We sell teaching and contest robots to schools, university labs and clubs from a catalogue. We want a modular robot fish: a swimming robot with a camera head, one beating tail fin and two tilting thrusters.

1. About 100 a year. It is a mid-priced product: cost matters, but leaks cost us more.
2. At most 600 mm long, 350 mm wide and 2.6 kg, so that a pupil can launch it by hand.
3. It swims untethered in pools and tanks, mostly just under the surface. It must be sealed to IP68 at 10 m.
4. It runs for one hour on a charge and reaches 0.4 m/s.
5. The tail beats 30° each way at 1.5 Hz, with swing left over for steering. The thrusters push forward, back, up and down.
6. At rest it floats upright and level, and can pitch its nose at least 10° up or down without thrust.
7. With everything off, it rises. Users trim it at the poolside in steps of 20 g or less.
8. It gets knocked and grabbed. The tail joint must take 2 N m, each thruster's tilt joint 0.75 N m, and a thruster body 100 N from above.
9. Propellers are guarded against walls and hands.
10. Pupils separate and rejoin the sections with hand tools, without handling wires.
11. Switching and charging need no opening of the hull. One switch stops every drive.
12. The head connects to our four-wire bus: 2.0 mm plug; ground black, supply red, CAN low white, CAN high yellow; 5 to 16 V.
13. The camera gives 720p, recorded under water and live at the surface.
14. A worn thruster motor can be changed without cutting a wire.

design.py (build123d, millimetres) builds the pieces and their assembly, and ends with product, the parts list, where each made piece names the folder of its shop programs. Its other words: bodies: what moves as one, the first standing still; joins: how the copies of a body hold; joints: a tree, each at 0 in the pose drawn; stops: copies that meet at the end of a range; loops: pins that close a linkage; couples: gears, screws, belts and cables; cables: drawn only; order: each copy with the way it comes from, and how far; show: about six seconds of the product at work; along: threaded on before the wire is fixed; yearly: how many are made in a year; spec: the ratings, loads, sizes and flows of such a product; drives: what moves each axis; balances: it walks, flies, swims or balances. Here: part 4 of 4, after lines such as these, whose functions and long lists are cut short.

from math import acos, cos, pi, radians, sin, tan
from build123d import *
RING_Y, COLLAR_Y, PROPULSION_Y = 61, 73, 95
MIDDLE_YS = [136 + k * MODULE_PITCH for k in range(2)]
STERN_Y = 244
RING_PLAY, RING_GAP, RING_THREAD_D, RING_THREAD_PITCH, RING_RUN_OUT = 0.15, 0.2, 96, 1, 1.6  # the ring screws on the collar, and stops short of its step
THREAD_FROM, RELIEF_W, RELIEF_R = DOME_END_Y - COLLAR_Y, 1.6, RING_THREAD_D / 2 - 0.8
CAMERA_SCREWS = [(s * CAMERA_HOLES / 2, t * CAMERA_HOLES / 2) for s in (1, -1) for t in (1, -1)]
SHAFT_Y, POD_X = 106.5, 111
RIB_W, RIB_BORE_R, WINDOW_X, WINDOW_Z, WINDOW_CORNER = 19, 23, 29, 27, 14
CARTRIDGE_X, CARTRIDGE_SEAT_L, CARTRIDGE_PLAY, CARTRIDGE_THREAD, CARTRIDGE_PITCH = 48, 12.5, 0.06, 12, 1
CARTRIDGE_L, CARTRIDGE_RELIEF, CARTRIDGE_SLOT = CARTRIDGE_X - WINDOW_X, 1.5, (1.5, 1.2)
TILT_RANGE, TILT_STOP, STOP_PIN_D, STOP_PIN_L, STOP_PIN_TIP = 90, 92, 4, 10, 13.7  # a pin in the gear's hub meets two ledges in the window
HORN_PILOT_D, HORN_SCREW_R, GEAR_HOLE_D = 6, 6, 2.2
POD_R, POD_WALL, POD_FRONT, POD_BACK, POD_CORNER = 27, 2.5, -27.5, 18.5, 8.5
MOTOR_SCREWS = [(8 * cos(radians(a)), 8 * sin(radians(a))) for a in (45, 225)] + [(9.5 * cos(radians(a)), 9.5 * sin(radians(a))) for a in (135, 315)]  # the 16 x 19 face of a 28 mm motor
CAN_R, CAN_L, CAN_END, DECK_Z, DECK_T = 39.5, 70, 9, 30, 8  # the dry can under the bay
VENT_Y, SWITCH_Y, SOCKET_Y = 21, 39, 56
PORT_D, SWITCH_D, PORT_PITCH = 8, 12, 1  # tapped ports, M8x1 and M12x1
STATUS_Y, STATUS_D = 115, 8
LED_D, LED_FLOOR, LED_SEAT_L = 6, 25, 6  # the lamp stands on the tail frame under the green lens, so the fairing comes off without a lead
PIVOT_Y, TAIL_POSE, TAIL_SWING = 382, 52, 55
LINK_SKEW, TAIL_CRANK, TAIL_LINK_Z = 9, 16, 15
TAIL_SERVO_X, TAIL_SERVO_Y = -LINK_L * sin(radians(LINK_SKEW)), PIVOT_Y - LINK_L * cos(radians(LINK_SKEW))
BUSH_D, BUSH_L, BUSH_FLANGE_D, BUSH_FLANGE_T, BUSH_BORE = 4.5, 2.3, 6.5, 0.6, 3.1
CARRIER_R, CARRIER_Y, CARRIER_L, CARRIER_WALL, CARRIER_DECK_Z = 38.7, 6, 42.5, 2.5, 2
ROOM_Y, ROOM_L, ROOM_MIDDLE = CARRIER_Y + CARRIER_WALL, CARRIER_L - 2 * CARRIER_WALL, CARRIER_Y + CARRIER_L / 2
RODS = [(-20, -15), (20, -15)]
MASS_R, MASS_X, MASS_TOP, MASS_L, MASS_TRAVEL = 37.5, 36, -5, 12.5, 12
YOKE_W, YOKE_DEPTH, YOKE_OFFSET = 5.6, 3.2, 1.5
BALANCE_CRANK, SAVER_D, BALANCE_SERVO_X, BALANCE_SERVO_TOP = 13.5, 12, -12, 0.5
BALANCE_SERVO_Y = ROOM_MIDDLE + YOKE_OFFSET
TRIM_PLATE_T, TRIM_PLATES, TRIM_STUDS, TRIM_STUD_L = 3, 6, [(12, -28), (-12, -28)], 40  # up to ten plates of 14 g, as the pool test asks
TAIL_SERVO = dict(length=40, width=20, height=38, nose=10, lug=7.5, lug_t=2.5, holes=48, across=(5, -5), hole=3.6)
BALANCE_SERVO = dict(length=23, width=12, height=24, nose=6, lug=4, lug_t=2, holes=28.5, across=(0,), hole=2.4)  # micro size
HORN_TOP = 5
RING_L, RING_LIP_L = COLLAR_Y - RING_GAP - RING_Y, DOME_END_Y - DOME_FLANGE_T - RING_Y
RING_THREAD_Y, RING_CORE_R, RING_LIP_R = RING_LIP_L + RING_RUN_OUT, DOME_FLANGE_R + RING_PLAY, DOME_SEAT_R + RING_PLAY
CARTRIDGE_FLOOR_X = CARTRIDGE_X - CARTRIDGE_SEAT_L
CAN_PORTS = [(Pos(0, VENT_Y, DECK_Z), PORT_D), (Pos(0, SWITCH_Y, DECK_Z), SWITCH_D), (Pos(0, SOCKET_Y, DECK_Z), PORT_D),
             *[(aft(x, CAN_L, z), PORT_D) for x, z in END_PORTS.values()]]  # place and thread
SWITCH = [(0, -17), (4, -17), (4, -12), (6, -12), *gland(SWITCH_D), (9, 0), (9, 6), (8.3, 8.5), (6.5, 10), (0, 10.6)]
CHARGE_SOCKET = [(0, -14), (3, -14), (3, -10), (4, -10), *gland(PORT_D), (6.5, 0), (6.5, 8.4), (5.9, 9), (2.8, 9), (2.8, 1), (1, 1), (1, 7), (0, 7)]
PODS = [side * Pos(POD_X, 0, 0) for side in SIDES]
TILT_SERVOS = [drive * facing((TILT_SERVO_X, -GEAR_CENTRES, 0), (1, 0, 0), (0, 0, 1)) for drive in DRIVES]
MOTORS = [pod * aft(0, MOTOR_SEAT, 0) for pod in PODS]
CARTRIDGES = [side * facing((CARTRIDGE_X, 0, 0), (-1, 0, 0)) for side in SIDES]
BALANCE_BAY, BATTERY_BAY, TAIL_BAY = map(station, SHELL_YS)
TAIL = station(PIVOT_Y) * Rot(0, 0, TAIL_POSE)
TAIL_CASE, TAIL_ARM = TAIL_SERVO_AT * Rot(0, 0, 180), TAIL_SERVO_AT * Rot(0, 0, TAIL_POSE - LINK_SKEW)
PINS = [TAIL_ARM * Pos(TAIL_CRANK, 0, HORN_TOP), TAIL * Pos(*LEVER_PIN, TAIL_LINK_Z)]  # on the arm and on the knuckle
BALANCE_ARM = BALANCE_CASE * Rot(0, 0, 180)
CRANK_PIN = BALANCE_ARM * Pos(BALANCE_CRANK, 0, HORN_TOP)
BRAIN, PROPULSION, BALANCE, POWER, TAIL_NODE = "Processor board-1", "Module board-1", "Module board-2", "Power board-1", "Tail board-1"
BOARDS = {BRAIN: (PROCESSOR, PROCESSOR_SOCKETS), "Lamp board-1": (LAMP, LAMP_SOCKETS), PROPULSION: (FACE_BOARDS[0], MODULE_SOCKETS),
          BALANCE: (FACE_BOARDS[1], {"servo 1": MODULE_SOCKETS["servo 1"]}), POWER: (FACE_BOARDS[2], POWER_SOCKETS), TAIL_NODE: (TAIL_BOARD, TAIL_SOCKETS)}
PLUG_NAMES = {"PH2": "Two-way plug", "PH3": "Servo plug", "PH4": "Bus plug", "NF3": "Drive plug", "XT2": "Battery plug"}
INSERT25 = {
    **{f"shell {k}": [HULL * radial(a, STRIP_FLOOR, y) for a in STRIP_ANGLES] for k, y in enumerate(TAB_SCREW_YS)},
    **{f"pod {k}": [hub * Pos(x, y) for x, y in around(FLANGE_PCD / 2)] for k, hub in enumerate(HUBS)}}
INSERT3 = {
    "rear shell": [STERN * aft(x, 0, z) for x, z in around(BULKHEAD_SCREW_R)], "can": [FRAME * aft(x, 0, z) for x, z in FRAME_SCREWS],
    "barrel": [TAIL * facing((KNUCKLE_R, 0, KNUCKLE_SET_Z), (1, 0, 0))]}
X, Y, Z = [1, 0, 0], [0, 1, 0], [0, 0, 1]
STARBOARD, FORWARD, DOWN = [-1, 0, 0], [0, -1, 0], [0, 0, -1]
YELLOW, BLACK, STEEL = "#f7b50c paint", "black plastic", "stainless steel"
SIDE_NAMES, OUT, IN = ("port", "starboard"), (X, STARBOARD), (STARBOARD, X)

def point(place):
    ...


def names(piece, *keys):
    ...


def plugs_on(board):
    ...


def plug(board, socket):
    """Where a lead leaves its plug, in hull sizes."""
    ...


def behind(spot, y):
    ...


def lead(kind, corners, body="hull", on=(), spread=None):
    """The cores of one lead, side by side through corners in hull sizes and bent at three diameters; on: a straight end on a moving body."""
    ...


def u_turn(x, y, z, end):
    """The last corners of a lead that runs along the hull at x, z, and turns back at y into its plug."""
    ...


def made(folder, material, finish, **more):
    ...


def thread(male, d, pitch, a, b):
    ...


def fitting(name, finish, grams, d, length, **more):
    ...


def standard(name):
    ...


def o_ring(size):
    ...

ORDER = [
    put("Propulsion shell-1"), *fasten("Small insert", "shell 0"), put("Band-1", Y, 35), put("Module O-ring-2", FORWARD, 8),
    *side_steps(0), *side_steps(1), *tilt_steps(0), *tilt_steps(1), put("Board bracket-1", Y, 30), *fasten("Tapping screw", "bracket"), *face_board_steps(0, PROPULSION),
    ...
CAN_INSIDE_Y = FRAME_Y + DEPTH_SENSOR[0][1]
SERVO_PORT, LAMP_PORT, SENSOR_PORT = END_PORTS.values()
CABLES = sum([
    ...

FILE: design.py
    # Balance and battery modules
    lead("servo", [(BALANCE_SERVO_X + BALANCE_SERVO["nose"], MIDDLE_YS[0] + BALANCE_SERVO_Y, 21.5), (-1.5, MIDDLE_YS[0] + BALANCE_SERVO_Y, 21.5), (-1.5, 176, 21.5), (-18.5, 176, 25),
                   *u_turn(-18.5, 199.6, 25, plug(BALANCE, "servo 1"))]),

    lead("battery", [(-29, 200, CARRIER_DECK_Z), (-29, 200, plug(POWER, "battery").Z), behind(plug(POWER, "battery"), 208), plug(POWER, "battery")]),
    lead("pair", [(-32, 203, CARRIER_DECK_Z), (-32, 203, plug(POWER, "thermistor").Z), behind(plug(POWER, "thermistor"), 214), plug(POWER, "thermistor")]),
    # Tail module: forward over the board's step, and back into its sockets
    lead("pair", [(0, STERN_Y + SWITCH_Y, DECK_Z + SWITCH[0][1]), (0, STERN_Y + SWITCH_Y, 8.5), (-7, 272, 8.5), *u_turn(-7, 249.5, 8.5, plug(TAIL_NODE, "switch"))]),
    lead("charge", [(0, STERN_Y + SOCKET_Y, DECK_Z + CHARGE_SOCKET[0][1]), (0, STERN_Y + SOCKET_Y, 6), (-10.5, 280, 6), *u_turn(-10.5, 247, 6, plug(TAIL_NODE, "charge"))]),
    lead("data", [(SENSOR_PORT[0], CAN_INSIDE_Y, SENSOR_PORT[1]), (SENSOR_PORT[0], 296, SENSOR_PORT[1]), (-6, 270, 4.5), (-6, 255, 4.5), (-2, 250.5, 3), *u_turn(-2, 244, 3, plug(TAIL_NODE, "sensor"))]),
    lead("sheathed", [(TAIL_SERVO_X - TAIL_SERVO["nose"], TAIL_SERVO_Y, SERVO_PORT[1]), (-22.5, 333.5, SERVO_PORT[1]), (SERVO_PORT[0], 325.5, SERVO_PORT[1]),
                      (SERVO_PORT[0], 294, SERVO_PORT[1]), (-20, 275, 8), *u_turn(-20, 236.5, 8, plug(TAIL_NODE, "servo"))]),
    lead("sheathed", [(0, STERN_Y + STATUS_Y - LED_D / 2, LED_FLOOR + 2.5), (0, 348, LED_FLOOR + 2.5), (LAMP_PORT[0], 336, 25), (LAMP_PORT[0], 327, LAMP_PORT[1]),
                      (LAMP_PORT[0], 296, LAMP_PORT[1]), (-14.5, 280, 11), *u_turn(-14.5, 241, 11, plug(TAIL_NODE, "lamp"))])], [])

TAIL_SERVO_NAME = ("oil-filled underwater standard servo 40x20x38, IP68 to 10 m while running, output in two ball bearings for 250 N of side load behind its shaft seal, "
                   "7.4 V, 3.5 A stall, 2 N m, 0.14 s per 60 deg, 275:1, with arm and water-blocked round lead")
TILT_SERVO_NAME = "metal-geared mini servo 35x15x29, 7.4 V, 1.3 A stall, 0.8 N m, 0.15 s per 60 deg, 200 deg, with round horn"
BALANCE_SERVO_NAME = "metal-geared micro servo 23x12x24, 7.4 V, 0.6 A stall, 0.3 N m, with a sprung servo-saver arm that yields at that torque"
FACE_NAME = "blind-mate drawer connector, 14 ways at 2.0 mm, 4 A a contact"
MOTOR_NAME = "flooded brushless outrunner motor 2826, 700 KV, 7.4 V, 20 W, stainless bearings, with a water-blocked lead of 90 mm"
TAIL_RANGE = [-TAIL_SWING - TAIL_POSE, TAIL_SWING - TAIL_POSE]
BEAT = [{"move": {"tail": swing - TAIL_POSE, **more, "port propeller": -540 * (k + 1), "starboard propeller": 540 * (k + 1)}, "seconds": 0.75} for k, (swing, more) in enumerate([
    (-30, {}), (30, {}), (-30, {"port tilt": 50, "starboard tilt": 50, "balance": -10}), (30, {}), (-30, {"port tilt": -50, "starboard tilt": -50, "balance": 10}), (30, {}),
    (-10, {"port tilt": 0, "starboard tilt": 0, "balance": 0}), (TAIL_POSE, {})])]

product = {
    "name": "Modular robot fish with two tilting thrusters",
    "yearly": 100,
    "pieces": {
        "Propulsion shell": made("propulsion_shell", "ABS", YELLOW, threads=[
            thread(False, CARTRIDGE_THREAD, CARTRIDGE_PITCH, *[(s * x, SHAFT_Y - PROPULSION_Y, 0) for x in (CARTRIDGE_FLOOR_X, WINDOW_X)]) for s in (1, -1)]),
        "Middle shell": made("middle_shell", "ABS", YELLOW),
        "Rear shell": made("rear_shell", "ABS", YELLOW),
        "Band": made("band", "PA12", BLACK),
        "Dome": made("dome", "acrylic", "clear"),
        "Head ring": made("head_ring", "aluminium 6061-T6", "black anodised", threads=[thread(False, RING_THREAD_D, RING_THREAD_PITCH, (0, RING_THREAD_Y, 0), (0, RING_L, 0))]),
        "Head collar": made("head_collar", "ABS", YELLOW, threads=[thread(True, RING_THREAD_D, RING_THREAD_PITCH, (0, THREAD_FROM, 0), (0, -RELIEF_W, 0))]),
        "Camera plate": made("camera_plate", "aluminium 5052-H32", "#77787f anodised"),
        "Trim weight": made("trim_weight", "brass C360", "brass"),
        "Camera mount": made("camera_mount", "aluminium 6061-T6", "black anodised"),
        "Camera bracket": made("camera_bracket", "PETG", "clear"),
        "Lamp board": made("lamp_board", "FR4", "blue plastic"),
        "Processor board": made("processor_board", "FR4", "blue plastic"),
        "Module board": made("module_board", "FR4", "blue plastic"),
        "Power board": made("power_board", "FR4", "blue plastic"),
        "Tail board": made("tail_board", "FR4", "blue plastic"),
        "Seal cartridge": made("seal_cartridge", "acetal (POM)", BLACK, threads=[thread(True, CARTRIDGE_THREAD, CARTRIDGE_PITCH, (0, 0, CARTRIDGE_SEAT_L + CARTRIDGE_RELIEF), (0, 0, CARTRIDGE_L))]),
        "Side shaft": made("side_shaft", "stainless steel 316", STEEL),
        "Shaft gear": made("shaft_gear", "brass C360", "brass"),
        "Servo gear": made("servo_gear", "aluminium 6061-T6", "#55564f anodised"),
        "Servo cradle": made("servo_cradle", "PA12", "grey plastic"),
        "Pod hub": made("pod_hub", "stainless steel 316", STEEL),
        "Pod body": made("pod_body", "PA12", YELLOW),
        "Pod cone": made("pod_cone", "PA12", YELLOW),
        "Propeller shaft": made("propeller_shaft", "stainless steel 316", STEEL),
        "Port propeller": made("port_propeller", "PA12", BLACK),
        "Starboard propeller": made("starboard_propeller", "PA12", BLACK),
        "Board bracket": made("board_bracket", "PA12", "grey plastic"),
        "Balance frame": made("balance_frame", "PA12", "grey plastic"),
        "Guide rod": made("guide_rod", "stainless steel 303", STEEL),
        "Balance mass": made("balance_mass", "brass C360", "brass"),
        "Battery tray": made("battery_tray", "PA12", "grey plastic"),
        "Battery pad": made("battery_pad", "foam", "black foam"),
        "Trim plate": made("trim_plate", "stainless steel 304", STEEL),
        "Float bush": made("float_bush", "brass C360", "brass"),
        "Board holder": made("board_holder", "PA12", "grey plastic"),
        "Rear bulkhead": made("rear_bulkhead", "ABS", BLACK, threads=[thread(False, d, PORT_PITCH, place.position, (place * Pos(0, 0, -DECK_T)).position) for place, d in CAN_PORTS]),
        "Stern fairing": made("stern_fairing", "PA12", YELLOW),
        "Tail frame": made("tail_frame", "PA12", BLACK),
        "Pivot bush": made("pivot_bush", "acetal (POM)", BLACK),
        "Tail pivot": made("tail_pivot", "stainless steel 316", STEEL),
        "Knuckle": made("knuckle", "PA12", BLACK),
        "Fin": made("fin", "silicone", "black rubber"),
        "Fin spacer": {"bought": "stainless spacer tube 3.2x5x6", "finish": STEEL, "grams": 0.5},
        "Link": made("link", "stainless steel 316", STEEL),
        "Link bush": made("link_bush", "phosphor bronze", "bronze"),
        "Tail servo": {"bought": TAIL_SERVO_NAME, "finish": BLACK, "grams": 65},
        "Tail servo arm": {"bought": TAIL_SERVO_NAME, "finish": "red anodised", "grams": 5, "threads": [thread(False, 3, 0.5, (TAIL_CRANK, 0, HORN_TOP), (TAIL_CRANK, 0, HORN_TOP - 3.5))]},
        "Tilt servo": {"bought": TILT_SERVO_NAME, "finish": BLACK, "grams": 34},
        "Tilt servo horn": {"bought": TILT_SERVO_NAME, "finish": "aluminium", "grams": 4,
                            "threads": [thread(False, 2, 0.4, (s * HORN_SCREW_R, 0, HORN_TOP), (s * HORN_SCREW_R, 0, HORN_TOP - 3.5)) for s in (1, -1)]},
        "Balance servo": {"bought": BALANCE_SERVO_NAME, "finish": BLACK, "grams": 16},
        "Balance servo arm": {"bought": BALANCE_SERVO_NAME, "finish": "aluminium", "grams": 3, "threads": [thread(False, 3, 0.5, (BALANCE_CRANK, 0, HORN_TOP), (BALANCE_CRANK, 0, HORN_TOP - 3.5))]},
        "Thruster stator": {"bought": MOTOR_NAME, "finish": "black anodised", "grams": 31, "threads": [thread(False, 3, 0.5, (x, -z, 0), (x, -z, -4.5)) for x, z in MOTOR_SCREWS]},
        "Thruster rotor": {"bought": MOTOR_NAME, "finish": "black anodised", "grams": 21},
        "Motor plug": {"bought": "keyed three-pole inline connector, 6 mm, moulded on its leads, IP68 to 10 m, 5 A", "material": "rubber CR", "finish": "black rubber", "grams": 1.2},
        "Speed controller": {"bought": "reversible brushless speed controller, 2S, 12 A, current limit set to 3 A, with a keyed 6 mm motor plug", "finish": "blue plastic", "grams": 6},
        "Battery": {"bought": "lithium-ion battery pack 2S 18650, 7.4 V 3000 mAh, 20 A, with protection, balancing and 10 k thermistor", "finish": "#2f6fc0 plastic", "grams": 100},
        "Camera": {"bought": "720p camera module in an aluminium case, with microSD recorder and Wi-Fi, 5 to 12 V, 2 W, M12 lens", "finish": BLACK, "grams": 22,
                   "threads": [thread(False, 2, 0.4, (x, y, 0), (x, y, 6.3)) for x, y in CAMERA_SCREWS]},
        "Antenna": {"bought": "433 MHz helical antenna", "finish": "copper", "grams": 1},
        "Camera converter": {"bought": "step-up and step-down converter module 13x15x4, 3 to 20 V in, 9 V 0.5 A out", "finish": "blue plastic", "grams": 1.4},
        "Main switch": fitting("latching push switch M12x1 under a silicone cap, 6 mm plunger, 12 N to press, IP68 to 10 m, 24 V 1 A", "#d8d0dc plastic", 9, SWITCH_D, 12),
        "Charge socket": fitting("sealed DC socket 5.5x2.1, M8x1, IP68 to 10 m, 15 V 2 A", STEEL, 6, PORT_D, 10, inside=BLACK),
        "Socket bung": {"bought": "rubber bung for a 5.5 mm DC socket", "material": "rubber NBR", "finish": "black rubber", "grams": 0.4},
        "Vent plug": fitting("pressure relief valve M8x1, opens at 0.3 bar, with vacuum test port", "black anodised", 5, PORT_D, 10),
        "Penetrator": fitting("compression cable gland M8x1 for 3 mm cable, with hexagon body and cap nut of 11 mm, IP68 to 10 m", "red anodised", 3, PORT_D, 10),
        "Depth sensor": fitting("depth sensor MS5837-02BA in an M8x1 bolt, 3.3 V, I2C", "red anodised", 4, PORT_D, 10),
        "Status lamp": {"bought": "potted green LED 6 mm, 2.1 V 5 mA, IP68 to 10 m, with water-blocked round lead", "finish": "#1d9a55 plastic", "grams": 0.3},
        "Status lens": {"bought": "green indicator lens 8 mm", "finish": "#1d9a55 plastic", "grams": 0.2},
        "Potting": {"bought": "epoxy potting resin", "finish": BLACK, "grams": 0.2},
        **{PLUG_NAMES[kind]: {"bought": f"JST PH {kind[2]}-way header with plug, 2 A", "finish": "white plastic", "grams": grams} for kind, grams in (("PH2", 0.3), ("PH3", 0.4), ("PH4", 0.5))},
        "Drive plug": {"bought": "Molex Nano-Fit 3-way header with plug, 8 A", "finish": BLACK, "grams": 1},
        "Battery plug": {"bought": "Amass XT30 header with plug, 15 A", "finish": "yellow plastic", "grams": 2},
        "Face header": {"bought": FACE_NAME + ", board header", "finish": BLACK, "grams": 1.5},
        "Face plug": {"bought": FACE_NAME + ", cable plug with two 6 mm float holes", "finish": BLACK, "grams": 2},
        "Module O-ring": o_ring("84.5x2"), "Bulkhead O-ring": o_ring("74.5x2"), "Shaft O-ring": o_ring("7.8x1.5"), "Cartridge O-ring": o_ring("12.5x1.5"),
        "Port O-ring": o_ring("8x1.5"), "Switch O-ring": o_ring("12x1.5"),
        "Stop pin": standard(f"ISO2338 {STOP_PIN_D}x{STOP_PIN_L}"), "Crank pin": standard("ISO4762 M3x4"), "Rod screw": standard("ISO10642 M3x8"), "Ear screw": standard("TAPPING 2.2x9.5"),
        "Trim screw": standard(f"ISO4017 M3x{TRIM_STUD_L}"), "Stud nut": standard("ISO4035 M3"), "Trim nut": standard("ISO10511 M3"),
        "Standoff": {"bought": "STANDOFF M3x6", "material": "stainless steel 420"}, "Small insert": {"bought": "INSERT M2.5x4"}, "Insert": {"bought": "INSERT M3x5"},
        "Lever insert": {"bought": "INSERT M3x8"}, "Lever screw": standard("ISO7380 M3x10"),
        "Propeller nut": standard("ISO10511 M3"), "Fin nut": standard("ISO4032 M3"),
        "Tab screw": standard("ISO10642 M2.5x6"), "Hub screw": standard("ISO4762 M2.5x6"), "Small cap screw": standard("ISO4762 M2x8"), "Camera screw": standard("ISO4762 M2x22"),
        "Bulkhead screw": standard("ISO4762 M3x14"),
        "Short button screw": standard("ISO7380 M3x6"), "Button screw": standard("ISO7380 M3x8"), "Fin screw": {**standard("ISO7380 M3x14"), "finish": "blackened steel"},
        "Small tapping screw": standard("TAPPING 2.2x6.5"), "Shell screw": {**standard("TAPPING 2.2x6.5"), "finish": "blackened steel"},
        "Tapping screw": standard("TAPPING 2.9x9.5"), "Cradle screw": standard("TAPPING 2.9x13"), "Servo screw": standard("TAPPING 2.2x9.5"),
        "Set screw": standard("ISO4026 M3x4"), "Small set screw": standard("ISO4026 M2.5x3"), "Pivot set screw": standard("ISO4026 M3x6")},
    "bodies": {
        "hull": ["Propulsion shell-1"],
        **{f"{side} pod": [f"{piece}-{k + 1}" for piece in ("Side shaft", "Potting", "Shaft gear", "Stop pin", "Pod hub", "Pod body", "Pod cone", "Thruster stator", "Motor plug")]
           + names("Small insert", f"pod {k}") + names("Hub screw", k) + names("Set screw", f"hub {k}", f"gear {k}") + names("Short button screw", f"motor {k}") + names("Shell screw", f"cone {k}")
           for k, side in enumerate(SIDE_NAMES)},
        **{f"{side} rotor": [f"{piece}-{k + 1}" for piece in ("Thruster rotor", "Propeller shaft", "Propeller nut")] + [f"{side.capitalize()} propeller-1"] + names("Small set screw", k)
           for k, side in enumerate(SIDE_NAMES)},
        **{f"{side} servo gear": [f"Tilt servo horn-{k + 1}", f"Servo gear-{k + 1}"] + names("Small cap screw", f"gear {k}") for k, side in enumerate(SIDE_NAMES)},
        "tail fin": ["Knuckle-1", "Tail pivot-1", "Pivot set screw-1", "Fin-1", "Fin screw-1", "Fin screw-2", "Fin nut-1", "Fin nut-2", "Link bush-2",
                     "Fin spacer-1", "Fin spacer-2", "Lever insert-1", "Lever screw-1"] + names("Insert", "barrel"),
        "tail arm": ["Tail servo arm-1", "Link bush-1"] + names("Short button screw", "tail arm"),
        "tail link": ["Link-1"],
        "balance mass": ["Balance mass-1"],
        "balance arm": ["Balance servo arm-1", "Crank pin-1"]},
    # Set screws, the link's pin screws, the crank pin and the fin's nuts go in with threadlocker, which no join names
    "joins": [
        # The bands are bonded with epoxy
        ["Band-1", "Propulsion shell-1", "glue"], ["Band-2", "Middle shell-1", "glue"], ["Band-3", "Middle shell-2", "glue"],
        *[[f"Standoff-{n}", "Camera plate-1", "press"] for n in (1, 2, 3)],  # hardened, and clinched into the sheet
        *[[f"Stop pin-{n}", f"Shaft gear-{n}", "press"] for n in (1, 2)],
        *[[f"Pivot bush-{n}", "Tail frame-1", "press"] for n in (1, 2)],
        *[[f"Potting-{n}", f"Side shaft-{n}", "glue"] for n in (1, 2)],
        *[[f"Motor plug-{n}", f"Pod body-{n}", "press"] for n in (1, 2)],
        *[[f"Speed controller-{n}", f"Servo cradle-{n}", "glue"] for n in (1, 2)],  # by double-sided tape
        ["Battery pad-1", "Battery tray-1", "glue"], ["Status lens-1", "Stern fairing-1", "glue"], ["Status lamp-1", "Tail frame-1", "glue"], ["Antenna-1", BRAIN, "solder"], ["Camera converter-1", BRAIN, "solder"],
        *[[f"Face header-{k + 1}", board, "solder"] for k, board in enumerate((PROPULSION, BALANCE, POWER))],
        *[[name, board, "solder"] for board in BOARDS for name, _ in plugs_on(board)],
        # The knurled inserts are melted in with a hot tip
        *[[name, piece, "press"] for key, piece in zip(INSERT25, ("Propulsion shell-1", "Middle shell-1", "Middle shell-2", "Rear shell-1", "Pod body-1", "Pod body-2")) for name in names("Small insert", key)],
        *[[name, piece, "press"] for key, piece in zip(INSERT3, ("Rear shell-1", "Rear bulkhead-1", "Knuckle-1")) for name in names("Insert", key)],
        ["Lever insert-1", "Knuckle-1", "press"], ["Socket bung-1", "Rear bulkhead-1", "press"]],
    "joints": [
        {"name": "tail", "type": "hinge", "on": "hull", "moves": "tail fin", "at": point(TAIL), "axis": Z, "range": TAIL_RANGE},
        {"name": "tail servo", "type": "hinge", "on": "hull", "moves": "tail arm", "at": point(TAIL_ARM), "axis": Z},
        {"name": "tail link pin", "type": "hinge", "on": "tail arm", "moves": "tail link", "at": point(PINS[0] * Pos(0, 0, BUSH_L / 2)), "axis": Z},
        *[{"name": f"{side} tilt", "type": "hinge", "on": "hull", "moves": f"{side} pod", "at": point(CARTRIDGES[k] * Pos(0, 0, CARTRIDGE_L / 2)), "axis": X, "range": [-TILT_RANGE, TILT_RANGE]} for k, side in enumerate(SIDE_NAMES)],
        *[{"name": f"{side} tilt servo", "type": "hinge", "on": "hull", "moves": f"{side} servo gear", "at": point(TILT_SERVOS[k]), "axis": X} for k, side in enumerate(SIDE_NAMES)],
        *[{"name": f"{side} propeller", "type": "hinge", "on": f"{side} pod", "moves": f"{side} rotor", "at": point(MOTORS[k]), "axis": Y} for k, side in enumerate(SIDE_NAMES)],
        {"name": "balance", "type": "slide", "on": "hull", "moves": "balance mass", "at": point(BALANCE_BAY * Pos(RODS[0][0], ROOM_MIDDLE, RODS[0][1])), "axis": Y, "range": [-MASS_TRAVEL, MASS_TRAVEL]},
        {"name": "balance servo", "type": "hinge", "on": "hull", "moves": "balance arm", "at": point(BALANCE_ARM), "axis": Z}],
    "stops": [*[{"joint": f"{side} tilt", "at": s * TILT_STOP, "between": [f"Stop pin-{k + 1}", "Propulsion shell-1"]} for k, side in enumerate(SIDE_NAMES) for s in (1, -1)],
              *[{"joint": "balance", "at": s * (ROOM_L - MASS_L) / 2, "between": ["Balance mass-1", "Balance frame-1"]} for s in (1, -1)]],
    "loops": [{"between": ["tail link", "tail fin"], "at": point(PINS[1] * Pos(0, 0, BUSH_L / 2)), "axis": Z},
              {"between": ["balance mass", "balance arm"], "type": "slot", "along": X, "at": point(CRANK_PIN * Pos(0, 0, YOKE_DEPTH / 2)), "axis": Z}],
    "couples": [{"follows": f"{side} tilt servo", "drive": f"{side} tilt", "ratio": -1, "between": [f"Servo gear-{k + 1}", f"Shaft gear-{k + 1}"]} for k, side in enumerate(SIDE_NAMES)],
    "drives": [
        {"joint": "tail", "by": ["Tail servo-1", "Tail servo arm-1"], "rated": 1, "peak": 2, "speed": 430},
        *[{"joint": f"{side} tilt", "by": [f"Tilt servo-{k + 1}", f"Tilt servo horn-{k + 1}"], "rated": 0.4, "peak": 0.75, "speed": 400} for k, side in enumerate(SIDE_NAMES)],
        *[{"joint": f"{side} propeller", "by": [f"Thruster stator-{k + 1}", f"Thruster rotor-{k + 1}"], "rated": 0.028, "peak": 0.034, "speed": 21600} for k, side in enumerate(SIDE_NAMES)],
        {"joint": "balance", "by": ["Balance servo-1", "Balance servo arm-1"], "rated": 10, "peak": 20, "speed": 24}],
    "balances": True,  # it swims
    "cables": CABLES,
    "order": ORDER,
    "show": BEAT,
    "spec": {"grams": 2300, "volts": 7.4, "ip": 68, "run_hours": 1,
             "loads": [{"joint": "tail", "newton_metres": 2}, {"joint": "port tilt", "newton_metres": 0.75},
                       {"on": "Pod body-1", "newtons": 100, "way": DOWN, "at": point(PODS[0] * Pos(0, 0, POD_R))}]}}
